**Background**

A rental firm hires out robot welding cells to job shops. Each cell needs a motorized rotary table to turn the workpiece under the torch. It hangs on a stand with its axis level, and some customers mount it upright, output up or down. Units work hard, move often and are seldom cleaned.

**Goals**

- Turn endlessly both ways at 250°/s, with 160 N m rated and 400 N m peak. Survive emergency stops of 800 N m.
- Carry 300 kg with its centre of mass 50 mm off the axis, and hold it with the power off.
- Bear, one at a time: 12 kN axial thrust toward the stand, 20 kN radial at the dial face, 1,200 N m tilting.
- Lost motion under 0.5 mm at 400 mm radius.
- Run 10,000 h at 15 rpm on average with no lubrication service.
- Let a fitter change the motor on site without disturbing the lubricant.

**Constraints**

- 300 a year; a middle-priced product.
- At most 230 mm across, 310 mm long and 25 kg, with motor, without plugs.
- Stand: 30 mm wall, 165 H7 bore, eight M8 threads on a 180 mm circle, 22.5° off upright. The unit enters from behind; the dial plate clears the wall by 10 mm.
- Dial plates: spigot 65 mm, 10 mm long; twelve M12 screws on a 98 mm circle.
- The firm's stock servomotor: 1.5 kW, 400 V, 3,000 rpm, 4.8 N m rated, 14 N m peak, held to 12 N m by the drive; 6 N m brake and absolute encoder inside; 94 mm square, 160 mm long, 5 kg; IEC 60072 flange FF100, plain shaft 19 × 40 mm.
- 5 to 40 °C, spatter and grinding dust. Welding current has its own return.
- The maker is a general precision engineering firm: welding, sheet work, milling, turning, round grinding and painting in house; suppliers for castings, mouldings, forgings, cut gears, heat treatment and catalogue parts.

# The design

## What the stock motor leaves to the gear

3,000 rpm is 18,000°/s, so 250°/s needs 72:1. At 80% efficiency the motor gives 160/72/0.8 = 2.8 N m at rated load and 6.9 N m at peak. Cold or from rest, at an assumed 64%, it gives 3.5 and 8.7 N m, against 4.8 and 12 available. The offset payload asks 300 × 9.81 × 0.05 = 147 N m.

## 72:1 behind a 165 mm bore

| Question | Taken | Alternative | Why it loses |
|---|---|---|---|
| Reducer | single-stage cycloidal, motor in line | worm, motor across | 160 mm of motor plus some 80 mm of worm housing exceeds 230 mm |
| | | two planetary stages, 8 × 9 | fits, but needs two sets of ground gears and adds the play of both |
| Planets | two, on opposite throws | one | 0.96 kg at 0.7 mm throw shakes with 66 N at 3,000 rpm |
| Fixed ring | 73 lobes | 71 lobes | undercut, see below |
| Output bearing | one crossed roller row | two thin ball bearings, 110 × 140 × 16 | with rows 16 mm apart, tilting puts 1,200/0.016 = 75 kN on each |

Each planet carries 72 rollers, 4 mm thick, on a 64 mm pitch radius. The lobes are offset from the path of the rollers' centres, so that path may bend no tighter than the 2 mm roller radius where it bulges inward. With 71 lobes the crest radius is (64 − 50.4)²/(5,184 × 0.7 − 64) = 0.05 mm, so the offset curve crosses itself and the lobes end in sharp corners. With 73 it is (64 + 50.4)²/3,565 = 3.7 mm, and the curve stays whole. The price is an output that turns against the motor, which the drive corrects by a sign.

## Lobes and pockets that no quench may move

Lost motion of 0.5 mm at 400 mm is 4.3 arcmin; I aim for 3. Flank gaps and pocket play give 0.012 mm at a 47 mm lever, or 0.9 arcmin. Drive holes and bushes give 0.018 mm at 41 mm, or 1.5. Bearings and journals must stay within the rest.

Hardened lobes would need profile grinding, and our grinders do round work. Housing and planets are therefore of wear steel that is 450 HB as delivered, with lobes, pockets and drive holes cut last. Rollers, bushes and bearings are picked to the measured pieces.

The hollow of each flank clears its roller by 0.004 mm, and the gap opens to 0.05 mm at the tip, so a planet that gives on its bearing keeps the load off the lobe's shoulder. I estimate 570 N on the worst roller at rated torque, or 570/(4 × 11.8) = 12 MPa in its pocket, and 790 MPa on the lobe.

## Taking the slow turn off two orbiting planets

Twelve 10 mm pins on an 82 mm circle stand in the output flange. Each carries a loose 13 mm bush through 14.41 mm holes in both planets: bush, two throws and 0.01 mm. The rear planet pushes 24 mm out from the flange, so a ring ties the pins' far ends. The pins are stiffer near the flange, and the front planet takes an estimated 62% of the torque.

## One shaft, four bearings, a plain motor shaft

The planets run on NU206 E bearings. The shaft floats in an NU1005 in the output flange and is located by a 6205 in the rear cover. At rated torque the front eccentric carries an estimated 3.5 kN and the rear about 2.2 kN the other way. The front shaft bearing then takes (3.5 × 38.5 − 2.2 × 21.5)/53.5 = 1.6 kN.

The motor shaft enters a slit sleeve under a clamp ring. An M6 at 15 N m pulls about 15/(0.2 × 0.006) = 12.5 kN. If each half of the sleeve presses with only that, friction of 0.1 holds 2 × 0.1 × 12.5 × 9.5 = 24 N m, against 14.

## 300 kg on one row of rollers

There are 56 rollers of 7 mm on a 127 mm circle, alternately crossed. The inner race is ground into the output flange; the outer is split between two rings so that the rollers can be loaded.

The worst case is 20 kN at the dial face, 19.5 mm ahead of the row: 2.0 kN on one roller, plus 0.6 kN from tilting. Over 4.8 mm of flank that is 0.418 √(550 × 206,000/3.5) ≈ 2,400 MPa, under the usual static limit of 4,000. Tilting adds 4 × 1,200/(16 × 0.154) = 1.95 kN to the worst of the sixteen M5 tie screws.

## Oil in any position

A breather would leak in one position or another, so there is none. A measured 135 ml of oil covers both planets with the axis upright. Lip seals, three O-rings and a centre cap, all of fluoroelastomer, close the room, with sealant on the oil plugs and the pins' screws. The air left is estimated to rise 0.47 bar when 60 K warm; the output seal bears 0.5.

With the output up, oil that passes the input seal would gather on the motor and could run into the opening round its shaft. A 62 mm slinger above the clamp therefore sheds it onto a floor in the adapter, outside a rim 58 mm across and 2 mm high. Two weep holes at the floor's level let it out.

## What each piece is made of

No piece needs a die or mould, which suits 300 a year.

| Piece | Material | Process, and what it asks |
|---|---|---|
| Cam housing | wear steel 450 HB | turned, ground, lobes milled last; lobes open at both ends |
| Planets | wear steel 450 HB | pockets bored in a full rim, which is then milled open |
| Rear race ring | 100Cr6 | turned, hardened through, ground; holes, but no threads |
| Front race ring, output flange | 42CrMo4 | turned, hardened only at race and seal track; threads stay soft |
| Eccentric shaft | 16MnCr5 | turned on three centres, case hardened, ground; soft sleeve |
| Drive pins, bushes | 100Cr6 | turned, hardened, ground |
| Rear cover, motor adapter | C45 | turned, milled; bores ground in line |
| Support ring, clamp ring, shaft spacer, slinger | C45 | turned |
| Roller retainers | spring steel | laser cut |
| Planet spacer | phosphor bronze | laser cut |
| Access cover | DC01 | laser cut, painted, warning printed on |

Bearings, rollers, seals, screws and the motor are bought.

## Cables

All cables end at two M23 sockets on the motor, which stands still. Nothing crosses the turning joint, and there are no hoses.

## Assembly and motor change

1. Build the output flange, pins, race rings, crossed rollers and output seal as one group and bolt it to the housing.
2. Turn the output down. Lower in the front planet with the shaft, then the bushes, and drop in the rollers one by one.
3. Add spacer, rear planet, its rollers and retainer, support ring and cover.
4. Fit the input seal and centre cap, fill with oil, press on the slinger, then add clamp, adapter and motor.

To change the motor, a fitter opens the access cover, turns the shaft until the clamp screw shows, loosens it and removes four screws. The shaft's bore is blind, so the oil stays in.

Loosening the clamp also frees the table from the brake, and a payload left on would swing with up to 147 N m. It must come off before anyone frees the brake or the clamp. The access cover therefore bears a warning in yellow print between its screws: TAKE PAYLOAD OFF BEFORE FREEING BRAKE OR CLAMP.

## Check against the brief

| Target | Verdict |
|---|---|
| 250°/s, endless | speed and endless turning met: 18,000/72, no stops; heat in continuous running at top speed to be tested |
| 160 and 400 N m | motor suffices; gearing to be tested |
| 800 N m stop | to be tested; lobes estimated at 1,840 MPa |
| 300 kg, 50 mm off axis | 147 N m is within the rating; to be tested with it |
| Hold with power off | brake gives 6 × 72 = 432 N m before friction; to be tested |
| 12 kN, 20 kN, 1,200 N m | race pressure is within its limit by calculation; screws, spigots and the joint to the stand to be tested |
| 0.5 mm at 400 mm | to be tested; 3 arcmin would be 0.35 mm |
| 10,000 h | to be tested; bearing L10 estimated at 6,000 h at top speed, so 16,700 h at 15 rpm |
| Motor change | met if the brake can be released and the payload is taken off first, as the access cover warns; the way round a stuck brake to be tried |
| Size | met: 200 mm across of 230 allowed, 279 mm long of 310 |
| 25 kg | about 20 kg estimated; to be weighed |
| Stand, dial plate, motor | met: 164.98 mm barrel for the 165 H7 bore, eight M8 on 180 mm, 13 mm clear of the wall for 10; 65 H7 recess 12 mm deep for a 10 mm spigot, twelve M12 on 98 mm; 80 mm motor pilot, four M6 on 100 mm, 19 mm shaft bore |
| Any position, 5 to 40 °C, dust, spatter | to be tested, with the output up also for oil that gets past slinger and floor |
| 300 a year, middle price | volume suits the processes; not costed |

Softer pockets and factory overhaul are trade-offs I accept; the other points stay open:

- The pockets are softer than hardened ones, so their wear is the first thing to measure.
- Picked rollers and bearings make gear overhaul a factory job.
- The output seal's margin is only 0.03 bar, on an estimate. The pressure must be measured warm before release; above 0.5 bar, the table needs a stronger seal or more room for air.
- With the output up, only the slinger and the drained floor keep oil that passes the input seal from the motor's brake. If any reached it, a payload would slip once the table hangs level again. Before release a test must show that none gets past.
- With the output up, the crossed rollers may stand just above the oil and rely on splash. A test must show that enough reaches them; if not, the oil level must rise, and the air then needs more room.
- Continuous top speed at rated torque heats the gear nearly three times as much as 15 rpm does; the table is for indexing. Does the firm also need such running without pause? Then the gear may need cooling, which has to be worked out.
- A motor that fails with its brake on may hide the clamp screw. The fitter must then take the payload off, as the brake holds it only through the motor's four screws, unplug the motor, take out these screws and turn the whole motor, well supported, until the clamp screw shows.

design.py (build123d, millimetres) builds the pieces and their assembly, and ends with product, the parts list, where each made piece names the folder of its shop programs. Its other words: bodies: what moves as one, the first standing still; joins: how the copies of a body hold; joints: a tree, each at 0 in the pose drawn; flexible: thin and springy; couples: gears, screws, belts and cables; cables: drawn only; order: each copy with the way it comes from, and how far; show: about six seconds of the product at work; stands: false if it is held, hung or bolted down; mounted: what a wall, door or bench holds; hosted: borne by the machine named in part_of; part_of: the larger machine; carries: the load of its use; yearly: how many are made in a year; spec: the ratings, loads, sizes and flows of such a product; drives: what moves each axis; tools: tool points with their payload; tolerances: datums, sizes and fits that matter, by piece. Part 1 of 2:

FILE: design.py
"""Servo rotary table: a 72:1 cycloidal reducer with rollers on its planets, a crossed roller output bearing and a servo motor."""
from math import cos, radians, sin, sqrt, tan

from build123d import *


# Edges, fits and holes
SMALL_EDGE, EDGE, RIM_EDGE = 0.3, 0.5, 1  # chamfers
ROOT_R, UNDERCUT = 0.5, 0.2  # at the foot of a hardened or loaded shoulder
SLIP = 0.02  # a spigot is this much under its bore
PRESS, RUBBER_PRESS = 0.01, 0.3  # interference of a bearing ring or of a spigot that centres the gearing, and of a seal's rubber jacket
SEAT_PRESS = 0.025  # P6, for the outer ring of a roller bearing, which its fit alone holds
SPIGOT_PLACE, PIN_PLACE = 0.01, 0.016  # the zones that hold the axis of a spigot or seat that centres the gearing, and of a drive pin
SPIGOT_SEAT_BAND, PIN_SEAT_BAND = [-0.015, 0.01], [-0.02, 0.005]  # under and over the size
DRILL_POINT = 140
PITCH = {3: 0.5, 5: 0.8, 6: 1, 12: 1.75}  # ISO 261
TAP_DRILL = {3: 2.5, 5: 4.2, 6: 5, 12: 10.2}
CLEARANCE = {3: 3.4, 5: 5.5, 6: 6.6, 8: 9}  # ISO 273
COUNTERBORE = {5: 9, 6: 11}
DOWEL_D, DOWEL_L, DOWEL_DEPTH, DOWEL_DRILL, DOWEL_DRILL_DEPTH = 4, 8, 4.5, 3.8, 5.5
DOWEL_TIGHT, DOWEL_FREE = DOWEL_D - SLIP, 4.2  # the spigots centre, and the dowels only clock

# Gearing: the rollers' centres follow x = R cos t + e cos 72t, y = R sin t - e sin 72t, and the ring is that curve offset outward
# It is a hypotrochoid: an epitrochoid of this ratio and size is undercut from a throw of 0.24, and doubles friction and bearing load
RATIO = 72
LOBES = RATIO + 1
PITCH_R, THROW = 64, 0.7
ROLLER_D, ROLLER_L = 4, 11.8
LOBE_PHASES = (5, 15, 30, 50, 100, 140)  # of the eccentric, between floor and tip: there the arcs meet, which keep within 0.002 of the curve

# Running clearances, for 3 arcmin of play in all
# Lobes, pockets and drive holes are cut last, in steel that is hard as sold, so that no quench moves them; rollers, bushes and bearings are then picked to the measured pieces
FLANK_GAP, RELIEF = 0.004, 0.02  # floor and round tip have the relief too: the load fades out on the flank, and the planets may run 10 K warmer than the ring
EASE, EASE_FROM = 0.02, 0.35  # the flank falls away from its hollow toward the tip, so that a planet that gives on its bearings keeps the load off the lobe's shoulder
POCKET_PLAY, HOLE_PLAY, PIN_PLAY = 0.004, 0.01, 0.008  # on the diameter of a roller's pocket, a drive hole and a pin in its bush
JOURNAL_PLAY = 0.004  # of the shaft in its two bearings

# Cam housing
FLANGE_D, FLANGE_T = 200, 16
BARREL_D, BARREL_L = 165, 17  # the pilot in the stand
MOUNT_PCD, MOUNT_N, MOUNT_AT, MOUNT_M = 180, 8, 22.5, 8
PLUG_M, PLUG_L, PLUG_AT = 6, 6, (180, 270)  # the plug at the side lets the air out
TIE_PCD, TIE_N, TIE_AT, TIE_M = 154, 16, -4, 5
HOUSING_BACK, LOBE_FRONT, LOBE_BACK = -21.5, 12, -18.7
LOBE_BORE, LOBE_MOUTH_D, LOBE_LEAD_IN = 130, 134.4, 1.2  # the bore that the lobes are cut from, and the cone that leads the rollers in
SPIGOT_D, SPIGOT_L, TIE_SINK = 137, 2.5, 8
PLUG_THREAD, PLUG_DRILL, OIL_WAY_D, OIL_WAY_L, OIL_WAY_SLANT = 8, 10, 3, 32, 9  # the ways open between the two rows of rollers
ORING_BORE, ORING_CORD, GROOVE_W, GROOVE_DEPTH = 140, 1.5, 2.4, 1.15  # ISO 3601 face groove
GROOVE_D = ORING_BORE + ORING_CORD

# Crossed roller bearing: the inner race is in the output flange, the outer race is split between two rings
RING_D, BAND_T, FRONT_RING_L = 164, 4, 18
SEAL_D, SEAL_W = 140, 10
CROSS_D, CROSS_L, CROSS_N, CROSS_PCD = 7, 6.8, 56, 127
RING_BORE, RACE_PILOT_D, RACE_PILOT_L, RACE_GAP = 129, 146, 2.5, 0.05
RACE_RELIEF_W, RACE_RELIEF_D = 1.1, 116
TIE_THREAD_FROM, TIE_THREAD_TO = 5, 17
KEEPER_M, KEEPER_L, KEEPER_HEAD, KEEPER_SINK = 3, 10, 6.72, 0.2  # ISO 10642; they keep the bearing shut until it is on the housing
KEEPER_THREAD, KEEPER_DRILL = 7.5, 9
PRELOAD = 0.004  # on each roller; the rear ring's joint face is ground last, to the measured races, and the drag is checked
VEE = (CROSS_D - PRELOAD) / sqrt(2)  # from a roller's centre to the root of a race

# Output flange
OUTPUT_D, OUTPUT_PROUD = 125, 4
RECESS_D, RECESS_DEPTH, CAP_W = 65, 20, 8  # centres the dial plate, H7
DIAL_PCD, DIAL_N, DIAL_M = 98, 12, 12
PIN_PCD, PIN_N, PIN_AT, PIN_M = 82, 12, 15, 5
OUTPUT_L, DIAL_THREAD, DIAL_DRILL = 31, 14, 17
PIN_THREAD_FROM, PIN_THREAD_TO = 15, 24.5
FRONT_SHOULDER_D, FRONT_HUB_D, FRONT_HUB_L = 42, 55, 4.5  # the hub stands inside the centre cap
CARRIER_RELIEF_D, CARRIER_RELIEF = 66, 1.5  # room for the front planet's bearing

# Planets, drive pins and their rings
PLANET_D, PLANET_W, PLANET_GAP = 128.9, 12, 5
BOSS_D, BOSS_H = 108, 0.8
POCKET_D = ROLLER_D + POCKET_PLAY
POCKET_AT = 360 / RATIO / 4  # a quarter pitch off the drive holes, so that the rear planet is the front one turned over
RETAINER_D, RETAINER_T, RETAINER_ROOM, SPACER_T, RING_PLAY = 128, 0.91, 1, 4.76, 0.6
PIN_D, PIN_L, PIN_SEAT, PIN_PRESS = 10, 42, 8, 0.02
BUSH_D, BUSH_L = 13, 31
DRIVE_HOLE_D = BUSH_D + 2 * THROW + HOLE_PLAY
SUPPORT_D, SUPPORT_BORE, SUPPORT_T, SUPPORT_POCKET = 100, 66, 5.5, 2.5
SUPPORT_POCKET_D = PIN_D + 0.06  # takes all twelve pins where they stand; the screws then clamp the ring to their ends

# Bearings as bore, outside, width and the inner ring's outside
ECCENTRIC_BEARING = (30, 62, 16, 37.5)  # NU206 E
FRONT_BEARING = (25, 47, 12, 30.5)  # NU1005, which floats
REAR_BEARING = (25, 52, 15, 33.6)  # 6205, which locates the shaft
MOTOR_BEARING = (20, 47, 14, 29)  # 6204

# Eccentric shaft and clamp
JOURNAL_D, ECCENTRIC_D, COLLAR_D = FRONT_BEARING[0], ECCENTRIC_BEARING[0], 36
COLLAR_W = PLANET_GAP + PLANET_W - ECCENTRIC_BEARING[2]  # each bearing stands in the middle of its planet
SHAFT_FRONT, SHAFT_BACK, SHAFT_BORE_L = 32.5, -66.5, 39
SLEEVE_D, SLEEVE_L, SLEEVE_RAMP = 24, 15, 1.5
SLIT_W, SLIT_AT = 2, 20
CLIP_GROOVE_D, CLIP_GROOVE_W, CLIP_T, CLIP_D = 23.9, 1.3, 1.2, 30  # DIN 471, 25 x 1.2
WASHER_D, WASHER_T = 35, 1  # DIN 988
DISTANCE_D, DISTANCE_L, SHAFT_PLAY = 33, 6, 0.1
CLAMP_D, CLAMP_W, CLAMP_M, CLAMP_ARM, CLAMP_SEAT = 48, 14, 6, 17, 9
SLINGER_D, SLINGER_T, SLINGER_LIP, SLINGER_GAP = 62, 2, 1, 1  # with the output up, oil drips from its lip outside the rim of the adapter's floor

# Rear cover
BODY_D, COVER_L = 126, 23.5
COVER_FLANGE_T, ROOM_D, ROOM_DEPTH, JACK_M = 5, 104, 9.5, 5
REAR_HUB_D, REAR_SHOULDER_D = 63, 37
BORE_GROOVE_D, BORE_GROOVE_W, BORE_CLIP_T, BORE_CLIP_D = 55, 2.15, 2, 46  # DIN 472, 52 x 2
INPUT_SEAL_D, INPUT_SEAL_W = 40, 7  # DIN 3760
NOSE_D, NOSE_L = 70, 5
JOIN_R, JOIN_AT, JOIN_M = 50, (67.5, 112.5, 247.5, 292.5), 6
JOIN_THREAD, JOIN_DRILL, JOIN_SINK = 9, 11, 13

# Motor adapter
ADAPTER_L, SLOT_BACK, SLOT_W = 31, 17, 14
SLOT_AT, SLOT_L, SLOT_FLOOR = 180, 58, 54
NOTCH_AT, NOTCH_BACK, NOTCH_L, NOTCH_FLOOR = (90, 270), 19.5, 42, 58
LID_T, LID_PLAY, LID_PITCH, LID_M = 1.52, 0.6, 46, 5
LID_THREAD, LID_DRILL = 8, 10
WINDOW_L, WINDOW_W = 30, 12  # for the clamp's screw and key
DRAIN_FLOOR_T, DRAIN_BORE, DRAIN_RIM_D, DRAIN_RIM_H = 2, 55, 58, 2  # the floor above the motor; clamp and screw pass its bore
WEEP_D, WEEP_L, WEEP_SINK = 4, 26, 0.3  # lets out oil that passes the input seal; ends short of the rim, and a little below the floor

# Servo motor, with the flange FF100 and the shaft end 19 x 40 of IEC 60072
MOTOR_W, MOTOR_L, MOTOR_RIB_W, MOTOR_CORE_D = 94, 160, 50, 88
MOTOR_FLANGE_T, MOTOR_CORNER_D, MOTOR_PILOT_D, MOTOR_PILOT_L = 10, 120, 80, 3
MOTOR_PCD, MOTOR_M, MOTOR_THREAD, MOTOR_DRILL = 100, 6, 12, 14
MOTOR_SHAFT_D, MOTOR_SHAFT_L, MOTOR_HUB_D, STUB_D = 19, 40, 25, 10
MOTOR_BORE, SHIELD_BACK, MOTOR_CAP_T = 80, 98, 4
STATOR_BORE, STATOR_BACK, STATOR_L, AIR_GAP = 52, 24, 56, 0.5
WINDING_D, WINDING_BORE, WINDING_L = 74, 54, 8
BRAKE_D, BRAKE_L, ENCODER_D, ENCODER_L = 62, 22, 46, 16
SOCKET_D, SOCKET_L, SOCKET_FOOT, SOCKET_FOOT_T, SOCKET_WAY = 23, 24, 26, 3, 12  # M23
POWER_BACK, SIGNAL_BACK, LEAD_WAY_R, LEAD_WAY_D, LEAD_PITCH, LEAD_BEND = 86, 142, 36, 5, 3, 5
EARTH_STUD_AT, EARTH_STUD_M, EARTH_STUD_L = (29, 4), 5, 8

# Stations along the axis, from the mounting face toward the output
AXIS_HEIGHT = FLANGE_D / 2
FRONT_RING_Z = BARREL_L + BAND_T
RACE_Z = FRONT_RING_Z + RACE_PILOT_L
FACE_Z = FRONT_RING_Z + FRONT_RING_L + OUTPUT_PROUD
CARRIER_Z = FACE_Z - OUTPUT_L
HALF_PACK = PLANET_GAP / 2 + PLANET_W + RETAINER_ROOM
GEAR_Z = CARRIER_Z - HALF_PACK
PIN_Z = CARRIER_Z + PIN_SEAT - PIN_L
SUPPORT_Z = PIN_Z + SUPPORT_POCKET - SUPPORT_T
ADAPTER_Z = HOUSING_BACK - COVER_L
MOTOR_Z = ADAPTER_Z - ADAPTER_L
# along the eccentric shaft, from the middle of its collar
ECCENTRIC_END = COLLAR_W / 2 + ECCENTRIC_BEARING[2]
SHOULDER = ECCENTRIC_END - SHAFT_PLAY
FRONT_CLIP = ECCENTRIC_END + WASHER_T + FRONT_BEARING[2]
REAR_CLIP = -ECCENTRIC_END - DISTANCE_L - REAR_BEARING[2]
CLIP_GROOVES = (FRONT_CLIP, REAR_CLIP - CLIP_GROOVE_W)
UNDERCUTS = (SHOULDER + ROOT_R, -SHOULDER - ROOT_R)
SLEEVE_END = SHAFT_BACK + SLEEVE_L
# and back from the motor's flange
SHIELD_T = MOTOR_BEARING[2]
BRAKE_BACK = SHIELD_BACK + SHIELD_T
ENCODER_BACK = BRAKE_BACK + BRAKE_L

TABLE_ANGLE = -2.5
INPUT_ANGLE = -RATIO * (TABLE_ANGLE + POCKET_AT)

# Outsides and bores of the turned pieces, front to back; a corner is (diameter, z), (diameter, z, chamfer) or (diameter, z, ROOT)
ROOT = "root"
HOUSING_OUT = [(BARREL_D - SLIP, BARREL_L, RIM_EDGE), (BARREL_D - SLIP, 0, ROOT), (FLANGE_D, 0, EDGE), (FLANGE_D, -FLANGE_T, EDGE),
               (BARREL_D, -FLANGE_T, ROOT), (BARREL_D, HOUSING_BACK, SMALL_EDGE)]
HOUSING_IN = [(SPIGOT_D, BARREL_L, EDGE), (SPIGOT_D, LOBE_FRONT, ROOT), (LOBE_MOUTH_D, LOBE_FRONT), (LOBE_BORE, LOBE_FRONT - LOBE_LEAD_IN),
              (LOBE_BORE, LOBE_BACK + LOBE_LEAD_IN), (LOBE_MOUTH_D, LOBE_BACK), (SPIGOT_D, LOBE_BACK, ROOT), (SPIGOT_D, HOUSING_BACK, SMALL_EDGE)]
SPIGOT = SPIGOT_D + PRESS

OUTER_ROOT_D = CROSS_PCD + 2 * (VEE - RACE_GAP)
OUTER_FLANK = VEE - (RING_BORE - CROSS_PCD) / 2
REAR_RACE = RACE_Z - BARREL_L
REAR_RING_L = REAR_RACE - RACE_GAP
REAR_GROOVE_DEPTH = GROOVE_DEPTH - 2 * RACE_GAP
REAR_RING_OUT = [(RACE_PILOT_D + PRESS, REAR_RING_L, SMALL_EDGE), (RACE_PILOT_D + PRESS, BAND_T, ROOT), (RING_D, BAND_T, SMALL_EDGE), (RING_D, 0, SMALL_EDGE),
                 (SPIGOT, 0, ROOT), (SPIGOT, -SPIGOT_L, SMALL_EDGE)]
REAR_RING_IN = [(OUTER_ROOT_D, REAR_RING_L), (RING_BORE, REAR_RACE - OUTER_FLANK), (RING_BORE, -SPIGOT_L, EDGE)]

SEAL_FLOOR = FRONT_RING_L - SEAL_W
FRONT_RACE = RACE_PILOT_L + RACE_GAP
FRONT_RING_OUT = [(RING_D, FRONT_RING_L, EDGE), (RING_D, 0, SMALL_EDGE)]
FRONT_RING_IN = [(SEAL_D, FRONT_RING_L, EDGE), (SEAL_D, SEAL_FLOOR, ROOT), (RING_BORE, SEAL_FLOOR, EDGE), (RING_BORE, RACE_PILOT_L + OUTER_FLANK),
                 (OUTER_ROOT_D, FRONT_RACE), (RACE_PILOT_D, FRONT_RACE, ROOT), (RACE_PILOT_D, 0, EDGE)]

INNER_RACE = RACE_Z - FACE_Z
INNER_FLANK = VEE - (CROSS_PCD - OUTPUT_D) / 2
INNER_ROOT_D = CROSS_PCD - 2 * VEE + RACE_RELIEF_W
# The load circles with the eccentrics, so the shaft's bearings are tight in their seats, and slide onto its journals
FRONT_SEAT_D, FRONT_SEAT_Z = FRONT_BEARING[1] - SEAT_PRESS, GEAR_Z + FRONT_CLIP - FACE_Z
FRONT_HUB_Z = FRONT_HUB_L - RECESS_DEPTH
OUTPUT_OUT = [(OUTPUT_D, 0, RIM_EDGE), (OUTPUT_D, -OUTPUT_L, EDGE)]
OUTPUT_IN = [(RECESS_D, 0, EDGE), (RECESS_D, FRONT_HUB_Z), (FRONT_SHOULDER_D, FRONT_HUB_Z), (FRONT_SHOULDER_D, FRONT_SEAT_Z),
             (FRONT_SEAT_D, FRONT_SEAT_Z), (FRONT_SEAT_D, CARRIER_RELIEF - OUTPUT_L, EDGE), (CARRIER_RELIEF_D, CARRIER_RELIEF - OUTPUT_L), (CARRIER_RELIEF_D, -OUTPUT_L, SMALL_EDGE)]

PLANET_BORE = ECCENTRIC_BEARING[1] - SEAT_PRESS
PLANET_OUT = [(BOSS_D, PLANET_W + BOSS_H, SMALL_EDGE), (BOSS_D, PLANET_W), (PLANET_D, PLANET_W), (PLANET_D, 0)]
PLANET_IN = [(PLANET_BORE, PLANET_W + BOSS_H, EDGE), (PLANET_BORE, 0, EDGE)]

JOURNAL = JOURNAL_D - JOURNAL_PLAY
SHAFT_NOSE = [(JOURNAL, SHAFT_FRONT, EDGE), (JOURNAL, SHOULDER)]
SHAFT_TAIL = [(JOURNAL, -SHOULDER), (JOURNAL, SLEEVE_END + SLEEVE_RAMP), (SLEEVE_D - SLIP, SLEEVE_END), (SLEEVE_D - SLIP, SHAFT_BACK, EDGE)]
SLEEVE_BORE = MOTOR_SHAFT_D + SLIP  # G7, so that the motor's k6 shaft slides in
SHAFT_IN = [(0, SHAFT_FRONT), (0, SHAFT_BACK + SHAFT_BORE_L), (SLEEVE_BORE, SHAFT_BACK + SHAFT_BORE_L, ROOT), (SLEEVE_BORE, SHAFT_BACK, EDGE)]

PIN_OUT = [(PIN_D + PIN_PRESS, PIN_L, EDGE), (PIN_D + PIN_PRESS, PIN_L - PIN_SEAT), (PIN_D - PIN_PLAY, PIN_L - PIN_SEAT), (PIN_D - PIN_PLAY, 0, EDGE)]
PIN_IN = [(CLEARANCE[PIN_M], PIN_L), (CLEARANCE[PIN_M], 0)]
BUSH_OUT = [(BUSH_D, BUSH_L, EDGE), (BUSH_D, 0, EDGE)]
BUSH_IN = [(PIN_D, BUSH_L, SMALL_EDGE), (PIN_D, 0, SMALL_EDGE)]
SUPPORT_OUT = [(SUPPORT_D, SUPPORT_T, EDGE), (SUPPORT_D, 0, EDGE)]
SUPPORT_IN = [(SUPPORT_BORE, SUPPORT_T, EDGE), (SUPPORT_BORE, 0, EDGE)]
DISTANCE_OUT = [(DISTANCE_D, DISTANCE_L, SMALL_EDGE), (DISTANCE_D, 0, SMALL_EDGE)]
DISTANCE_IN = [(JOURNAL_D + SHAFT_PLAY, DISTANCE_L, SMALL_EDGE), (JOURNAL_D + SHAFT_PLAY, 0, SMALL_EDGE)]
CLAMP_OUT = [(CLAMP_D, CLAMP_W / 2, EDGE), (CLAMP_D, -CLAMP_W / 2, EDGE)]
CLAMP_IN = [(SLEEVE_D, CLAMP_W / 2, SMALL_EDGE), (SLEEVE_D, -CLAMP_W / 2, SMALL_EDGE)]
SLINGER_OUT = [(SLINGER_D, SLINGER_T, SMALL_EDGE), (SLINGER_D, -SLINGER_LIP)]
SLINGER_IN = [(JOURNAL - PRESS, SLINGER_T, SMALL_EDGE), (JOURNAL - PRESS, 0), (SLINGER_D - 2 * SLINGER_LIP, 0), (SLINGER_D - 2 * SLINGER_LIP, -SLINGER_LIP)]

COVER_END = -COVER_L - NOSE_L
REAR_SEAT_D, REAR_SEAT_Z, INPUT_SEAL_Z = REAR_BEARING[1] - PRESS, GEAR_Z + REAR_CLIP - HOUSING_BACK, COVER_END + INPUT_SEAL_W
BORE_GROOVE_Z = REAR_SEAT_Z + REAR_BEARING[2]
COVER_OUT = [(SPIGOT, SPIGOT_L, SMALL_EDGE), (SPIGOT, 0), (RING_D, 0, SMALL_EDGE), (RING_D, -COVER_FLANGE_T, EDGE), (BODY_D, -COVER_FLANGE_T),
             (BODY_D, -COVER_L, SMALL_EDGE), (NOSE_D - SLIP, -COVER_L), (NOSE_D - SLIP, COVER_END, EDGE)]
COVER_IN = [(ROOM_D, SPIGOT_L, EDGE), (ROOM_D, 0), (REAR_SEAT_D, 0, EDGE), (REAR_SEAT_D, REAR_SEAT_Z), (REAR_SHOULDER_D, REAR_SEAT_Z),
            (REAR_SHOULDER_D, INPUT_SEAL_Z), (INPUT_SEAL_D, INPUT_SEAL_Z), (INPUT_SEAL_D, COVER_END, EDGE)]

PILOT_FLOOR = MOTOR_PILOT_L + EDGE - ADAPTER_L
DRAIN_FLOOR = PILOT_FLOOR + DRAIN_FLOOR_T
ADAPTER_OUT = [(BODY_D, 0, SMALL_EDGE), (BODY_D, -ADAPTER_L, EDGE)]
ADAPTER_IN = [(NOSE_D, 0, EDGE), (NOSE_D, DRAIN_FLOOR), (DRAIN_RIM_D, DRAIN_FLOOR), (DRAIN_RIM_D, DRAIN_FLOOR + DRAIN_RIM_H),
              (DRAIN_BORE, DRAIN_FLOOR + DRAIN_RIM_H), (DRAIN_BORE, PILOT_FLOOR), (MOTOR_PILOT_D, PILOT_FLOOR), (MOTOR_PILOT_D, -ADAPTER_L, EDGE)]


def polar(radius, angle):
    return radius * cos(radians(angle)), radius * sin(radians(angle))


def circle_of(diameter, count, start=0):
    return [polar(diameter / 2, start + 360 * k / count) for k in range(count)]


# Hole patterns
MOUNT_HOLES = circle_of(MOUNT_PCD, MOUNT_N, MOUNT_AT)
TIE_HOLES = circle_of(TIE_PCD, TIE_N, TIE_AT)
RACE_TIES, COVER_TIES = TIE_HOLES[::2], TIE_HOLES[1::2]
RACE_DOWEL, COVER_DOWEL = circle_of(TIE_PCD, 2, TIE_AT + 90 + 180 / TIE_N)
KEEPER_HOLES = JACK_HOLES = circle_of(TIE_PCD, 2, TIE_AT + 180 / TIE_N)
DIAL_HOLES = circle_of(DIAL_PCD, DIAL_N)
PIN_HOLES = circle_of(PIN_PCD, PIN_N, PIN_AT)
DRIVE_HOLES = circle_of(PIN_PCD, PIN_N)
POCKETS = circle_of(2 * PITCH_R, RATIO, POCKET_AT)
JOIN_HOLES = [polar(JOIN_R, angle) for angle in JOIN_AT]
JOIN_DOWEL = polar(JOIN_R, 0)
MOTOR_HOLES = circle_of(MOTOR_PCD, 4, 45)
LID_HOLES = circle_of(LID_PITCH, 2)

ON_BASE = (Align.CENTER, Align.CENTER, Align.MIN)
UNDER = (Align.CENTER, Align.CENTER, Align.MAX)


def half_section(outside, bore=None):
    """The sketch that a turned piece is revolved from."""
    corners = [*(bore or [(0, outside[0][1]), (0, outside[-1][1])]), *reversed(outside)]
    with BuildSketch(Plane.XZ) as section:
        Polygon(*[(d / 2, z) for d, z, *_ in corners], align=None)
        for d, z, *edge in corners:
            corner = section.vertices().sort_by_distance((d / 2, z, 0))[0]
            if edge == [ROOT]:
                fillet(corner, ROOT_R)
            elif edge:
                chamfer(corner, edge[0])
    return section.sketch


def annulus(outside, bore):
    with BuildSketch() as ring:
        Circle(outside / 2)
        Circle(bore / 2, mode=Mode.SUBTRACT)
    return ring.sketch


def front(z):
    return Plane.XY.offset(z)


def back(z):
    return Plane((0, 0, z), x_dir=(1, 0, 0), z_dir=(0, 0, -1))


def side(radius, angle, z):
    """A plane on the side of a round piece; its x runs round the piece."""
    return Plane((*polar(radius, angle), z), x_dir=(*polar(1, angle + 90), 0), z_dir=(*polar(1, angle), 0))


def point_length(diameter):
    return diameter / 2 / tan(radians(DRILL_POINT / 2))


def flat_hole(diameter, depth, lead_in=0):
    Cylinder(diameter / 2, depth, align=UNDER, mode=Mode.SUBTRACT)
    if lead_in:
        Cone(diameter / 2, diameter / 2 + lead_in, lead_in, align=UNDER, mode=Mode.SUBTRACT)


def drilled_hole(diameter, depth):
    flat_hole(diameter, depth)
    with Locations((0, 0, -depth)):
        Cone(0, diameter / 2, point_length(diameter), align=UNDER, mode=Mode.SUBTRACT)


def tapped_hole(size, thread, drilled):
    drilled_hole(TAP_DRILL[size], drilled)
    flat_hole(size, thread, SMALL_EDGE)


def dowel_hole():
    drilled_hole(DOWEL_DRILL, DOWEL_DRILL_DEPTH)
    flat_hole(DOWEL_TIGHT, DOWEL_DEPTH, SMALL_EDGE)


def chamfered_bore(diameter, length):
    """The room of a through hole with a lead-in at each end."""
    mouth = diameter + 2 * SMALL_EDGE
    with BuildPart() as bore:
        revolve(half_section([(mouth, length), (diameter, length - SMALL_EDGE), (diameter, SMALL_EDGE), (mouth, 0)]), Axis.Z)
    return bore.part


def o_ring_groove(z, depth):
    extrude(front(z) * annulus(GROOVE_D + GROOVE_W, GROOVE_D - GROOVE_W), -depth, mode=Mode.SUBTRACT)


def lobe_point(phase, stock=0):
    """The point of the ring that a roller meets, phase degrees of the eccentric after the floor of the valley on X."""
    roller, throw = Vector(polar(PITCH_R, phase / LOBES)), Vector(polar(THROW, -phase * RATIO / LOBES))
    normal = (roller - RATIO * throw).normalized()
    slant = normal.dot(throw) / THROW  # 1 on the floor, -1 at the tip
    gap = FLANK_GAP + RELIEF * slant**6 + EASE * max(0, EASE_FROM - slant)
    return roller + throw + normal * (ROLLER_D / 2 + gap - stock)


def lobe_arcs(stock=0):
    """The arcs of one lobe's tip and the valley after it, each as start, middle and end."""
    joints = (LOBE_PHASES[-1] - 360, *(-phase for phase in reversed(LOBE_PHASES)), *LOBE_PHASES)
    return [[lobe_point(phase, stock) for phase in (start, (start + end) / 2, end)] for start, end in zip(joints, joints[1:])]


def cam_outline():
    with BuildLine() as lobe:
        for arc in lobe_arcs():
            ThreePointArc(*arc)
    with BuildSketch() as outline:
        make_face([edge.rotate(Axis.Z, 360 * k / LOBES) for k in range(LOBES) for edge in lobe.edges()])
    return outline.sketch


PLUG_SEATS = [side(FLANGE_D / 2, angle, -FLANGE_T / 2).location for angle in PLUG_AT]
OIL_WAYS = [seat * Pos(0, 0, -PLUG_DRILL / 2) * Rot(OIL_WAY_SLANT, 0, 0) for seat in PLUG_SEATS]


def make_cam_housing():
    with BuildPart() as housing:
        revolve(half_section(HOUSING_OUT, HOUSING_IN), Axis.Z)
        with Locations(*MOUNT_HOLES):
            Hole(CLEARANCE[MOUNT_M] / 2)
        with Locations(*TIE_HOLES):
            Hole(CLEARANCE[TIE_M] / 2)
        with Locations(*RACE_TIES), Locations(back(HOUSING_BACK)):
            flat_hole(COUNTERBORE[TIE_M], TIE_SINK)
        for spot, face in ((RACE_DOWEL, front(BARREL_L)), (COVER_DOWEL, back(HOUSING_BACK))):
            with Locations(spot), Locations(face):
                dowel_hole()
        o_ring_groove(BARREL_L, GROOVE_DEPTH)
        with Locations(*PLUG_SEATS):
            tapped_hole(PLUG_M, PLUG_THREAD, PLUG_DRILL)
        with Locations(*OIL_WAYS):
            flat_hole(OIL_WAY_D, OIL_WAY_L)
        extrude(front(HOUSING_BACK) * cam_outline(), BARREL_L - HOUSING_BACK, mode=Mode.SUBTRACT)
    return housing.part


def make_rear_race_ring():
    with BuildPart() as race:
        revolve(half_section(REAR_RING_OUT, REAR_RING_IN), Axis.Z)
        with Locations(*TIE_HOLES):
            Hole(CLEARANCE[TIE_M] / 2)
        with Locations(RACE_DOWEL):
            Hole(DOWEL_FREE / 2)
        with Locations(*KEEPER_HOLES), Locations(back(0)):
            CounterSinkHole(CLEARANCE[KEEPER_M] / 2, KEEPER_HEAD / 2 + KEEPER_SINK, counter_sink_angle=90)
        o_ring_groove(REAR_RING_L, REAR_GROOVE_DEPTH)
    return race.part


def make_front_race_ring():
    with BuildPart() as race:
        revolve(half_section(FRONT_RING_OUT, FRONT_RING_IN), Axis.Z)
        with Locations(*TIE_HOLES), Locations(back(0)):
            Hole(TAP_DRILL[TIE_M] / 2)
            flat_hole(TIE_M, TIE_THREAD_TO)
            flat_hole(CLEARANCE[TIE_M], TIE_THREAD_FROM)
        with Locations(*KEEPER_HOLES), Locations(back(0)):
            tapped_hole(KEEPER_M, KEEPER_THREAD, KEEPER_DRILL)
    return race.part


def make_output_flange():
    with BuildPart() as flange:
        revolve(half_section(OUTPUT_OUT, OUTPUT_IN), Axis.Z)
        with BuildSketch(Plane.XZ):  # the inner race and its relief
            with Locations((CROSS_PCD / 2, INNER_RACE)):
                Rectangle(CROSS_D - PRELOAD, CROSS_D - PRELOAD, rotation=45)
                Rectangle(CROSS_PCD - RACE_RELIEF_D, RACE_RELIEF_W)
        revolve(axis=Axis.Z, mode=Mode.SUBTRACT)
        extrude(front(FRONT_HUB_Z) * annulus(RECESS_D, FRONT_HUB_D), -FRONT_HUB_L, mode=Mode.SUBTRACT)
        with Locations(*DIAL_HOLES):
            tapped_hole(DIAL_M, DIAL_THREAD, DIAL_DRILL)
        with Locations(*PIN_HOLES), Locations(back(-OUTPUT_L)):
            Hole(TAP_DRILL[PIN_M] / 2)
            flat_hole(PIN_M, PIN_THREAD_TO)
            flat_hole(CLEARANCE[PIN_M], PIN_THREAD_FROM)
            flat_hole(PIN_D, PIN_SEAT, SMALL_EDGE)
    return flange.part


def make_planet():
    with BuildPart() as planet:
        revolve(half_section(PLANET_OUT, PLANET_IN), Axis.Z)
        for spots, diameter, top in ((POCKETS, POCKET_D, PLANET_W), (DRIVE_HOLES, DRIVE_HOLE_D, PLANET_W + BOSS_H)):
            with Locations(*spots):  # a pocket wraps more than half of its roller
                add(chamfered_bore(diameter, top), mode=Mode.SUBTRACT)
    return planet.part


def make_roller_retainer():
    with BuildPart() as retainer:
        extrude(annulus(RETAINER_D, BOSS_D + RING_PLAY), RETAINER_T)
    return retainer.part


def make_planet_spacer():
    with BuildPart() as spacer:
        extrude(annulus(RETAINER_D, PIN_PCD + BUSH_D + RING_PLAY), SPACER_T)
    return spacer.part


def make_eccentric_shaft():
    with BuildPart() as shaft:
        revolve(half_section(SHAFT_NOSE + SHAFT_TAIL, SHAFT_IN), Axis.Z)
        Cylinder(COLLAR_D / 2, COLLAR_W)
        for way in (1, -1):
            with BuildSketch():
                with Locations((way * THROW, 0)):
                    Circle((ECCENTRIC_D + PRESS) / 2)
            extrude(amount=way * SHOULDER)
            crest = way * (THROW + ECCENTRIC_D / 2)
            chamfer(shaft.edges().filter_by(GeomType.CIRCLE).sort_by_distance((crest, 0, way * SHOULDER))[0], SMALL_EDGE)
            fillet(shaft.edges().filter_by(GeomType.CIRCLE).sort_by_distance((crest, 0, way * COLLAR_W / 2))[0], ROOT_R)
        with Locations(*[(0, 0, z) for z in UNDERCUTS]):
            Torus(JOURNAL_D / 2 - UNDERCUT + ROOT_R, ROOT_R, mode=Mode.SUBTRACT)
        for z in CLIP_GROOVES:
            extrude(front(z) * annulus(COLLAR_D, CLIP_GROOVE_D), CLIP_GROOVE_W, mode=Mode.SUBTRACT)
        with Locations((0, 0, SHAFT_BACK)):
            Box(COLLAR_D, SLIT_W, SLEEVE_L, rotation=(0, 0, SLIT_AT), align=ON_BASE, mode=Mode.SUBTRACT)
    return shaft.part


def make_shaft_spacer():
    with BuildPart() as spacer:
        revolve(half_section(DISTANCE_OUT, DISTANCE_IN), Axis.Z)
    return spacer.part


def make_drive_pin():
    with BuildPart() as pin:
        revolve(half_section(PIN_OUT, PIN_IN), Axis.Z)
    return pin.part


def make_drive_bush():
    with BuildPart() as bush:
        revolve(half_section(BUSH_OUT, BUSH_IN), Axis.Z)
    return bush.part


def make_pin_support_ring():
    with BuildPart() as support:
        revolve(half_section(SUPPORT_OUT, SUPPORT_IN), Axis.Z)
        with Locations(*PIN_HOLES), Locations(front(SUPPORT_T)):
            Hole(CLEARANCE[PIN_M] / 2)
            flat_hole(SUPPORT_POCKET_D, SUPPORT_POCKET, SMALL_EDGE)
    return support.part


def make_rear_cover():
    with BuildPart() as cover:
        revolve(half_section(COVER_OUT, COVER_IN), Axis.Z)
        extrude(annulus(ROOM_D, REAR_HUB_D), -ROOM_DEPTH, mode=Mode.SUBTRACT)
        extrude(front(BORE_GROOVE_Z) * annulus(BORE_GROOVE_D, BORE_CLIP_D), BORE_GROOVE_W, mode=Mode.SUBTRACT)
        with Locations(*COVER_TIES):
            Hole(CLEARANCE[TIE_M] / 2)
        with Locations(*JACK_HOLES):  # two screws here push the cover off its spigot
            Hole(JACK_M / 2)
        with Locations(COVER_DOWEL):
            Hole(DOWEL_FREE / 2)
        o_ring_groove(0, GROOVE_DEPTH)
        with Locations(*JOIN_HOLES), Locations(back(-COVER_L)):
            tapped_hole(JOIN_M, JOIN_THREAD, JOIN_DRILL)
        with Locations(JOIN_DOWEL), Locations(back(-COVER_L)):
            dowel_hole()
    return cover.part


def make_motor_adapter():
    floor = side(SLOT_FLOOR, SLOT_AT, -SLOT_BACK)
    with BuildPart() as adapter:
        revolve(half_section(ADAPTER_OUT, ADAPTER_IN), Axis.Z)
        with Locations(*JOIN_HOLES), Locations(back(-ADAPTER_L)):
            CounterBoreHole(CLEARANCE[JOIN_M] / 2, COUNTERBORE[JOIN_M] / 2, JOIN_SINK)
        with Locations(*MOTOR_HOLES), Locations(back(-ADAPTER_L)):
            tapped_hole(MOTOR_M, MOTOR_THREAD, MOTOR_DRILL)
        with Locations(JOIN_DOWEL):
            drilled_hole(DOWEL_FREE, DOWEL_DEPTH)
        with BuildSketch(floor):
            SlotOverall(SLOT_L, SLOT_W)
        extrude(amount=BODY_D / 2 - SLOT_FLOOR, mode=Mode.SUBTRACT)
        with BuildSketch(floor):
            SlotOverall(WINDOW_L, WINDOW_W)
        extrude(amount=-SLOT_FLOOR, mode=Mode.SUBTRACT)
        with Locations(floor), Locations(*LID_HOLES):
            tapped_hole(LID_M, LID_THREAD, LID_DRILL)
        for angle in NOTCH_AT:
            notch = side(NOTCH_FLOOR, angle, -NOTCH_BACK)
            with BuildSketch(notch):
                SlotOverall(NOTCH_L, SLOT_W)
            extrude(amount=BODY_D / 2 - NOTCH_FLOOR, mode=Mode.SUBTRACT)
            with Locations(side(NOTCH_FLOOR, angle, DRAIN_FLOOR + WEEP_D / 2 - WEEP_SINK)):
                flat_hole(WEEP_D, WEEP_L)
    return adapter.part


CLAMP_SCREW_SEAT = Plane((CLAMP_ARM, -CLAMP_SEAT, 0), x_dir=(1, 0, 0), z_dir=(0, -1, 0))


def make_clamp_ring():
    with BuildPart() as clamp:
        revolve(half_section(CLAMP_OUT, CLAMP_IN), Axis.Z)
        Box(CLAMP_D / 2, SLIT_W, CLAMP_W, align=(Align.MIN, Align.CENTER, Align.CENTER), mode=Mode.SUBTRACT)
        with Locations(CLAMP_SCREW_SEAT):  # the cheeks beside the counterbore carry the screw's pull round the ring
            Cylinder(COUNTERBORE[CLAMP_M] / 2, CLAMP_D / 2, align=ON_BASE, mode=Mode.SUBTRACT)
            flat_hole(CLEARANCE[CLAMP_M], CLAMP_SEAT)
            Hole(CLAMP_M / 2)
    return clamp.part


def make_slinger():
    with BuildPart() as slinger:
        revolve(half_section(SLINGER_OUT, SLINGER_IN), Axis.Z)
    return slinger.part


def make_access_cover():
    with BuildPart() as lid:
        with BuildSketch():
            SlotOverall(SLOT_L - LID_PLAY, SLOT_W - LID_PLAY)
            with Locations(*LID_HOLES):
                Circle(CLEARANCE[LID_M] / 2, mode=Mode.SUBTRACT)
        extrude(amount=LID_T)
    return lid.part


# Bought parts
def make_roller(diameter, length, edge=0):
    with BuildPart() as roller:
        Cylinder(diameter / 2, length)
        if edge:
            chamfer(roller.edges().filter_by(GeomType.CIRCLE), edge)
    return roller.part


def make_dowel():
    with BuildPart() as dowel:
        Cylinder(DOWEL_D / 2, DOWEL_L, align=ON_BASE)
        chamfer(dowel.edges().filter_by(GeomType.CIRCLE), DOWEL_D / 10)
    return dowel.part


def make_washer():
    with BuildPart() as washer:
        extrude(annulus(WASHER_D, JOURNAL_D + SHAFT_PLAY), WASHER_T)
    return washer.part


def make_inner_ring(bore, outside, width, split):
    with BuildPart() as inner:
        revolve(half_section([(split, width), (split, 0)], [(bore, width, EDGE), (bore, 0, EDGE)]), Axis.Z)
    return inner.part


def make_outer_ring(bore, outside, width, split, inset=1):
    """The outer ring, with the room that balls or rollers and their cage fill"""
    rib = outside - (outside - split) / 3
    rollers = [(rib, width), (rib, width - inset), (split + SLIP, width - inset), (split + SLIP, inset), (rib, inset), (rib, 0)]
    with BuildPart() as outer:
        revolve(half_section([(outside, width, EDGE), (outside, 0, EDGE)], rollers), Axis.Z)
    return outer.part


def make_lip_seal(shaft, outside, width, wall=1.5, grip=0.3):
    """The closed back and its dust lip lie at z = width, and the main lip points to the oil; without its garter spring"""
    shell = [(outside + RUBBER_PRESS, width), (outside + RUBBER_PRESS, 0, EDGE), (outside - 2 * wall, 0), (outside - 2 * wall, width - wall), (shaft + 3 * wall, width - wall), (shaft + 2 * wall, wall)]
    lips = [(shaft - grip, width), (shaft - grip, width - EDGE), (shaft + wall, width - wall), (shaft + wall, width - 2 * wall), (shaft - grip, 2 * wall), (shaft - grip, wall)]
    with BuildPart() as seal:
        revolve(half_section(shell, lips), Axis.Z)
    return seal.part


def make_centre_cap(wall=1.5):
    """A steel cup in a rubber jacket about 0.7 thick, which the bore squeezes by a fifth; drawn as one wall"""
    with BuildPart() as cap:
        revolve(half_section([(RECESS_D + RUBBER_PRESS, CAP_W), (RECESS_D + RUBBER_PRESS, 0, EDGE)]), Axis.Z)
        with Locations(back(0)):
            flat_hole(RECESS_D - 2 * wall, CAP_W - wall)
    return cap.part


def make_o_ring():
    with BuildPart() as o_ring:
        Torus(GROOVE_D / 2, ORING_CORD / 2)
    return o_ring.part


def make_circlip(outside, bore, thickness, gap):
    """An even ring, without its taper and lugs"""
    with BuildPart() as clip:
        with BuildSketch():
            add(annulus(outside, bore))
            Rectangle(outside, gap, align=(Align.MIN, Align.CENTER), mode=Mode.SUBTRACT)
        extrude(amount=thickness)
    return clip.part


def make_socket_screw(outside, key):
    top, size = outside[0][1], outside[-1][0]
    with BuildPart() as screw:
        revolve(half_section(outside), Axis.Z)
        with BuildSketch(front(top)):
            RegularPolygon(key / 2, 6, major_radius=False)
        extrude(amount=-0.55 * (top or size), mode=Mode.SUBTRACT)
    return screw.part


def make_cap_screw(size, length):
    head, key = {5: (8.5, 4), 6: (10, 5), 8: (13, 6)}[size]  # ISO 4762
    return make_socket_screw([(head, size, size / 10), (head, 0), (size, 0), (size, -length, EDGE)], key)


def make_button_screw(length, head=9.5, high=2.75, key=3):  # ISO 7380
    return make_socket_screw([(head / 2, high), (0.85 * head, 0.55 * high), (head, 0.15 * high), (head, 0), (LID_M, 0), (LID_M, -length, EDGE)], key)


def make_keeper_screw(key=2):  # ISO 10642
    return make_socket_screw([(KEEPER_HEAD, 0), (KEEPER_M, (KEEPER_M - KEEPER_HEAD) / 2), (KEEPER_M, -KEEPER_L, SMALL_EDGE)], key)


def make_oil_plug(key=3):  # ISO 4026
    return make_socket_screw([(PLUG_M, 0), (PLUG_M, -PLUG_L, EDGE)], key)


def motor_outline():
    with BuildSketch() as outline:
        Circle(MOTOR_CORE_D / 2)
        for turn in (0, 90):
            Rectangle(MOTOR_W, MOTOR_RIB_W, rotation=turn)
    return outline.sketch


def make_motor_case():
    rooms = ((0, SHIELD_T, MOTOR_BEARING[1]), (SHIELD_T, SHIELD_BACK, MOTOR_BORE), (SHIELD_BACK, BRAKE_BACK, MOTOR_BEARING[1]), (BRAKE_BACK, MOTOR_L, MOTOR_BORE))
    with BuildPart() as case:
        with BuildSketch():
            Rectangle(MOTOR_W, MOTOR_W)
            Circle(MOTOR_CORNER_D / 2, mode=Mode.INTERSECT)
            with Locations(*MOTOR_HOLES):
                Circle(CLEARANCE[MOTOR_M] / 2, mode=Mode.SUBTRACT)
        extrude(amount=-MOTOR_FLANGE_T)
        extrude(motor_outline(), MOTOR_CAP_T - MOTOR_L)
        Cylinder((MOTOR_PILOT_D - SLIP) / 2, MOTOR_PILOT_L, align=ON_BASE)
        chamfer(case.faces().sort_by(Axis.Z)[-1].edges(), EDGE)
        Hole(MOTOR_BEARING[3] / 2 + AIR_GAP)
        for start, end, diameter in rooms:
            with Locations(front(-start)):
                flat_hole(diameter, end - start)
        with Locations((LEAD_WAY_R, 0, -SHIELD_BACK)):
            flat_hole(LEAD_WAY_D, SHIELD_T)
        with Locations((*EARTH_STUD_AT, -SHIELD_BACK)):
            flat_hole(EARTH_STUD_M, EARTH_STUD_L + 2)
        with Locations(*[side(MOTOR_W / 2, 0, -distance) for distance in (POWER_BACK, SIGNAL_BACK)]):
            flat_hole(SOCKET_WAY, MOTOR_W / 4)
    return case.part


def make_motor_cap():
    with BuildPart() as cap:
        extrude(motor_outline(), MOTOR_CAP_T)
    return cap.part


def make_motor_stator():
    with BuildPart() as stator:
        extrude(annulus(MOTOR_BORE, STATOR_BORE), -STATOR_L)
        extrude(front(WINDING_L) * annulus(WINDING_D, WINDING_BORE), -STATOR_L - 2 * WINDING_L)
    return stator.part


def make_motor_rotor():
    steps = ((MOTOR_BEARING[0], 0, ENCODER_BACK - AIR_GAP), (MOTOR_HUB_D, SHIELD_T, SHIELD_BACK),
             (STATOR_BORE - 2 * AIR_GAP, STATOR_BACK, STATOR_BACK + STATOR_L), (STUB_D, BRAKE_BACK, ENCODER_BACK + ENCODER_L))
    with BuildPart() as rotor:
        revolve(half_section([(MOTOR_SHAFT_D, MOTOR_SHAFT_L, EDGE), (MOTOR_SHAFT_D, 0)]), Axis.Z)
        for diameter, start, end in steps:
            with Locations(front(-start)):
                Cylinder(diameter / 2, end - start, align=UNDER)
    return rotor.part


def make_motor_brake():
    with BuildPart() as brake:
        extrude(annulus(BRAKE_D, MOTOR_BEARING[0] + 2 * AIR_GAP), -BRAKE_L)
        flat_hole(MOTOR_BEARING[3] + 2 * AIR_GAP, AIR_GAP)
    return brake.part


def make_motor_encoder():
    with BuildPart() as encoder:
        extrude(annulus(ENCODER_D, STUB_D + 2 * AIR_GAP), -ENCODER_L)
    return encoder.part


def make_motor_socket(pins, pin_d, wall=1.5):
    with BuildPart() as socket:
        Box(SOCKET_FOOT, SOCKET_FOOT, SOCKET_FOOT_T, align=ON_BASE)
        Cylinder(SOCKET_D / 2, SOCKET_L, align=ON_BASE)
        with Locations(front(SOCKET_L)):
            flat_hole(SOCKET_D - 2 * wall, SOCKET_L / 2)
        with BuildSketch(front(SOCKET_L / 2)):
            with PolarLocations(SOCKET_WAY / 2, pins):
                Circle(pin_d / 2)
            with Locations((0, SOCKET_D / 2 - wall)):
                Rectangle(wall, wall)  # the key
        extrude(amount=SOCKET_L / 3)
    return socket.part


def at(z, turn=0, spot=(0, 0)):
    """A place on or beside the table's axis: pieces are built along Z, and the axis runs along +X."""
    return Plane((0, 0, AXIS_HEIGHT), x_dir=(0, 1, 0), z_dir=(1, 0, 0)).location * Pos(0, 0, z) * Rot(0, 0, turn) * Pos(*spot)


OVER = Rot(180, 0, 0)
SHAFT = at(GEAR_Z, INPUT_ANGLE)
PLANETS = [SHAFT * Pos(way * THROW, 0, way * PLANET_GAP / 2) * Rot(0, 0, TABLE_ANGLE + PIN_AT - INPUT_ANGLE) * flip for way, flip in ((1, Rot()), (-1, OVER))]
ECCENTRIC_BEARINGS = [place * Pos(0, 0, (PLANET_W - ECCENTRIC_BEARING[2]) / 2) for place in PLANETS]
CROSS_ROLLERS = [at(RACE_Z, TABLE_ANGLE + 360 * k / CROSS_N, (CROSS_PCD / 2, 0)) for k in range(CROSS_N)]
CLAMP = SHAFT * Pos(0, 0, SLEEVE_END - CLAMP_W / 2) * Rot(0, 0, SLIT_AT) * OVER
CLAMP_SCREW = CLAMP * CLAMP_SCREW_SEAT.location
LID = at(ADAPTER_Z) * side(SLOT_FLOOR, SLOT_AT, -SLOT_BACK).location
MOTOR_BEARINGS = [at(MOTOR_Z - SHIELD_T), at(MOTOR_Z - BRAKE_BACK)]
DOWELS = [at(BARREL_L - DOWEL_DEPTH, 0, RACE_DOWEL), at(HOUSING_BACK + DOWEL_DEPTH, 0, COVER_DOWEL) * OVER, at(ADAPTER_Z + DOWEL_DEPTH, 0, JOIN_DOWEL) * OVER]

if __name__ == "__main__":
    planet, retainer, pin, bush = make_planet(), make_roller_retainer(), make_drive_pin(), make_drive_bush()
    gear_roller, cross_roller = make_roller(ROLLER_D, ROLLER_L, SMALL_EDGE), make_roller(CROSS_D, CROSS_L, SMALL_EDGE)
    o_ring, clip, dowel, plug = make_o_ring(), make_circlip(CLIP_D, CLIP_GROOVE_D, CLIP_T, 3), make_dowel(), make_oil_plug()
    m5x50, m5x60, m6x20, m6x25, m8x40 = (make_cap_screw(*size) for size in ((5, 50), (5, 60), (6, 20), (6, 25), (8, 40)))
    button, keeper = make_button_screw(8), make_keeper_screw()
    assembly = Compound(children=[
        at(0) * make_cam_housing(),  # Cam housing-1
        at(BARREL_L) * make_rear_race_ring(),  # Rear race ring-1
        at(FRONT_RING_Z) * make_front_race_ring(),  # Front race ring-1
        *[at(BARREL_L + KEEPER_SINK, 0, spot) * OVER * keeper for spot in KEEPER_HOLES],  # Keeper screw
        at(FRONT_RING_Z + SEAL_FLOOR) * make_lip_seal(OUTPUT_D, SEAL_D, SEAL_W),  # Output seal-1
        *[at(z - GROOVE_DEPTH / 2) * o_ring for z in (RACE_Z + RACE_GAP, BARREL_L, HOUSING_BACK)],  # O-ring
        *[place * dowel for place in DOWELS],  # Dowel
        *[at(0) * seat * plug for seat in PLUG_SEATS],  # Oil plug
        *[at(HOUSING_BACK + TIE_SINK, 0, spot) * OVER * m5x50 for spot in RACE_TIES],  # Race screw
        *[at(HOUSING_BACK - COVER_FLANGE_T, 0, spot) * OVER * m5x60 for spot in COVER_TIES],  # Cover screw
        *[at(-FLANGE_T, 0, spot) * OVER * m8x40 for spot in MOUNT_HOLES],  # Mounting screw
        at(FACE_Z, TABLE_ANGLE) * make_output_flange(),  # Output flange-1
        *[place * Rot(0, 45 * (-1) ** k, 0) * cross_roller for k, place in enumerate(CROSS_ROLLERS)],  # Crossed roller
        at(FACE_Z - RECESS_DEPTH) * make_centre_cap(),  # Centre cap-1
        *[at(PIN_Z, TABLE_ANGLE, spot) * pin for spot in PIN_HOLES],  # Drive pin
        *[at((CARRIER_Z + PIN_Z + SUPPORT_POCKET - BUSH_L) / 2, TABLE_ANGLE, spot) * bush for spot in PIN_HOLES],  # Drive bush
        at(SUPPORT_Z, TABLE_ANGLE) * make_pin_support_ring(),  # Pin support ring-1
        *[at(SUPPORT_Z, TABLE_ANGLE, spot) * OVER * m5x60 for spot in PIN_HOLES],  # Pin screw
        *[place * planet for place in PLANETS],  # Planet
        *[place * Pos(*spot, PLANET_W / 2) * gear_roller for place in PLANETS for spot in POCKETS],  # Gear roller
        *[place * Pos(0, 0, PLANET_W) * retainer for place in PLANETS],  # Roller retainer
        at(GEAR_Z - SPACER_T / 2) * make_planet_spacer(),  # Planet spacer-1
        *[place * make_inner_ring(*ECCENTRIC_BEARING) for place in ECCENTRIC_BEARINGS],  # Eccentric bearing inner
        *[place * make_outer_ring(*ECCENTRIC_BEARING) for place in ECCENTRIC_BEARINGS],  # Eccentric bearing outer
        SHAFT * make_eccentric_shaft(),  # Eccentric shaft-1
        at(GEAR_Z + ECCENTRIC_END) * make_washer(),  # Shaft washer-1
        at(GEAR_Z + ECCENTRIC_END + WASHER_T) * make_inner_ring(*FRONT_BEARING),  # Front bearing inner-1
        at(GEAR_Z + ECCENTRIC_END + WASHER_T) * make_outer_ring(*FRONT_BEARING),  # Front bearing outer-1
        at(GEAR_Z - ECCENTRIC_END - DISTANCE_L) * make_shaft_spacer(),  # Shaft spacer-1
        at(GEAR_Z + REAR_CLIP) * make_inner_ring(*REAR_BEARING),  # Rear bearing inner-1

        at(GEAR_Z + REAR_CLIP) * make_outer_ring(*REAR_BEARING),  # Rear bearing outer-1
        *[at(GEAR_Z + z + (CLIP_GROOVE_W - CLIP_T) / 2) * clip for z in CLIP_GROOVES],  # Circlip
        at(HOUSING_BACK + BORE_GROOVE_Z + (BORE_GROOVE_W - BORE_CLIP_T) / 2) * make_circlip(BORE_GROOVE_D, BORE_CLIP_D, BORE_CLIP_T, 12),  # Bore circlip-1
        at(HOUSING_BACK + COVER_END - SLINGER_GAP - SLINGER_T) * make_slinger(),  # Slinger-1
        CLAMP * make_clamp_ring(),  # Clamp ring-1
        CLAMP_SCREW * m6x20,  # Clamp screw-1
        at(HOUSING_BACK) * make_rear_cover(),  # Rear cover-1
        at(HOUSING_BACK + INPUT_SEAL_Z) * OVER * make_lip_seal(JOURNAL_D, INPUT_SEAL_D, INPUT_SEAL_W),  # Input seal-1
        at(ADAPTER_Z) * make_motor_adapter(),  # Motor adapter-1
        *[at(MOTOR_Z + JOIN_SINK, 0, spot) * OVER * m6x25 for spot in JOIN_HOLES],  # Adapter screw
        LID * make_access_cover(),  # Access cover-1
        *[LID * Pos(*spot, LID_T) * button for spot in LID_HOLES],  # Access screw
        at(MOTOR_Z) * make_motor_case(),  # Motor case-1
        at(MOTOR_Z - MOTOR_L) * make_motor_cap(),  # Motor cap-1
        at(MOTOR_Z - STATOR_BACK) * make_motor_stator(),  # Motor stator-1
        at(MOTOR_Z) * make_motor_rotor(),  # Motor rotor-1
        *[place * make_inner_ring(*MOTOR_BEARING) for place in MOTOR_BEARINGS],  # Motor bearing inner
        *[place * make_outer_ring(*MOTOR_BEARING) for place in MOTOR_BEARINGS],  # Motor bearing outer
        at(MOTOR_Z - BRAKE_BACK) * make_motor_brake(),  # Motor brake-1
        at(MOTOR_Z - ENCODER_BACK) * make_motor_encoder(),  # Motor encoder-1
        at(MOTOR_Z - SHIELD_BACK, 0, EARTH_STUD_AT) * make_cap_screw(EARTH_STUD_M, EARTH_STUD_L),  # Motor earth stud-1
        at(MOTOR_Z) * side(MOTOR_W / 2, 0, -POWER_BACK).location * make_motor_socket(6, 2),  # Motor power socket-1
        at(MOTOR_Z) * side(MOTOR_W / 2, 0, -SIGNAL_BACK).location * make_motor_socket(12, 1),  # Motor signal socket-1
        *[at(MOTOR_Z - MOTOR_FLANGE_T, 0, spot) * OVER * m6x20 for spot in MOTOR_HOLES],  # Motor screw
    ])


def xyz(place):
    return [round(v, 4) for v in place.position]


def pointing(place):
    return [round(v, 4) for v in Plane(place).z_dir]


def copies(name, count, first=1):
    return [f"{name}-{k}" for k in range(first, first + count)]


def made(name, material, finish):
    return {name: {"folder": name.lower().replace(" ", "_"), "material": material, "finish": finish}}


def put(names, way, travel):
    return {"put": [names] if isinstance(names, str) else names, "from": way, "travel": travel}


def close_fit(diameter, z, size, spot=(0, 0), place=SPIGOT_PLACE):
    return {"at": [round(v, 4) for v in (*spot, z)], "d": diameter, "size": size, "position": place}


def planet_set(k):
    return [f"Planet-{k}", f"Eccentric bearing outer-{k}", f"Roller retainer-{k}", *copies("Gear roller", RATIO, 1 + RATIO * (k - 1))]


def lead(diameter, colour, offset, *points):
    """A lead inside the motor, through points given as radius, distance behind the flange and direction."""
    return {"d": diameter, "finish": f"{colour} plastic", "through": [["frame", xyz(at(MOTOR_Z - distance, 0, (radius, offset))), way] for radius, distance, way in points]}


FRONT, BACK, NEAR, DOWN = [1, 0, 0], [-1, 0, 0], [0, -1, 0], [0, 0, -1]
DARK_GREY, LIGHT_GREY = "#555757 paint", "#b4b8b5 paint"
MOTOR = "brushless servo motor 400 V 1.5 kW 3000 rpm 4.8 Nm, 14 Nm peak, with PTC thermal protector, 24 V 6 Nm holding brake, multi-turn absolute encoder and M23 sockets"
MOTOR_PARTS = {"Motor case": (LIGHT_GREY, 1200), "Motor cap": (LIGHT_GREY, 75), "Motor stator": ("copper", 1700), "Motor rotor": ("steel", 1190),
               "Motor bearing inner": ("steel", 40), "Motor bearing outer": ("steel", 65), "Motor brake": ("zinc steel", 450),
               "Motor encoder": ("black plastic", 80), "Motor earth stud": ("brass", 3), "Motor power socket": ("nickel", 55), "Motor signal socket": ("nickel", 50)}
MOTOR_COPIES = [*(f"{name}-1" for name in MOTOR_PARTS), "Motor bearing inner-2", "Motor bearing outer-2"]
PHASE_BACK, BRAKE_LEAD_BACK = POWER_BACK - LEAD_PITCH / 2, POWER_BACK + LEAD_PITCH

product = {
    "name": "Servo rotary table, cycloidal 72:1",
    "yearly": 300,
    "pieces": {
        **made("Cam housing", "wear steel 450 HB", DARK_GREY),
        **made("Rear race ring", "bearing steel 100Cr6", "steel"),
        **made("Front race ring", "alloy steel 42CrMo4", "steel"),
        **made("Output flange", "alloy steel 42CrMo4", "steel"),
        **made("Planet", "wear steel 450 HB", "steel"),
        **made("Roller retainer", "spring steel", "steel"),
        **made("Planet spacer", "phosphor bronze", "bronze"),
        **made("Eccentric shaft", "case-hardening steel 16MnCr5", "steel"),
        **made("Shaft spacer", "steel C45", "steel"),
        **made("Drive pin", "bearing steel 100Cr6", "steel"),
        **made("Drive bush", "bearing steel 100Cr6", "steel"),
        **made("Pin support ring", "steel C45", "steel"),
        **made("Rear cover", "steel C45", DARK_GREY),
        **made("Motor adapter", "steel C45", DARK_GREY),
        **made("Clamp ring", "steel C45", "blackened steel"),
        **made("Slinger", "steel C45", "blackened steel"),  # pressed on with retaining compound, which also shuts its bore against the oil
        **made("Access cover", "steel DC01", "black paint"),  # printed in yellow: take payload off before freeing brake or clamp
        "Gear roller": {"bought": "needle roller DIN 5402-3 4 x 11.8 G2", "material": "bearing steel 100Cr6", "finish": "steel", "grams": 1.15},
        "Crossed roller": {"bought": "cylindrical roller for crossed roller bearings 7 x 6.8", "material": "bearing steel 100Cr6", "finish": "steel", "grams": 2},
        "Eccentric bearing inner": {"bought": "cylindrical roller bearing NU206 E P5 30 x 62 x 16", "finish": "steel", "grams": 50},
        "Eccentric bearing outer": {"bought": "cylindrical roller bearing NU206 E P5 30 x 62 x 16", "finish": "steel", "grams": 150},  # picked so that its fits leave 0.003 of play
        "Front bearing inner": {"bought": "cylindrical roller bearing NU1005 25 x 47 x 12", "finish": "steel", "grams": 22},
        "Front bearing outer": {"bought": "cylindrical roller bearing NU1005 25 x 47 x 12", "finish": "steel", "grams": 62},  # picked likewise
        "Rear bearing inner": {"bought": "BEARING 6205"},
        "Rear bearing outer": {"bought": "BEARING 6205"},
        "Output seal": {"bought": "radial shaft seal with dust lip, form AS, 125 x 140 x 10 FKM", "material": "rubber FKM", "finish": "black rubber", "grams": 55},
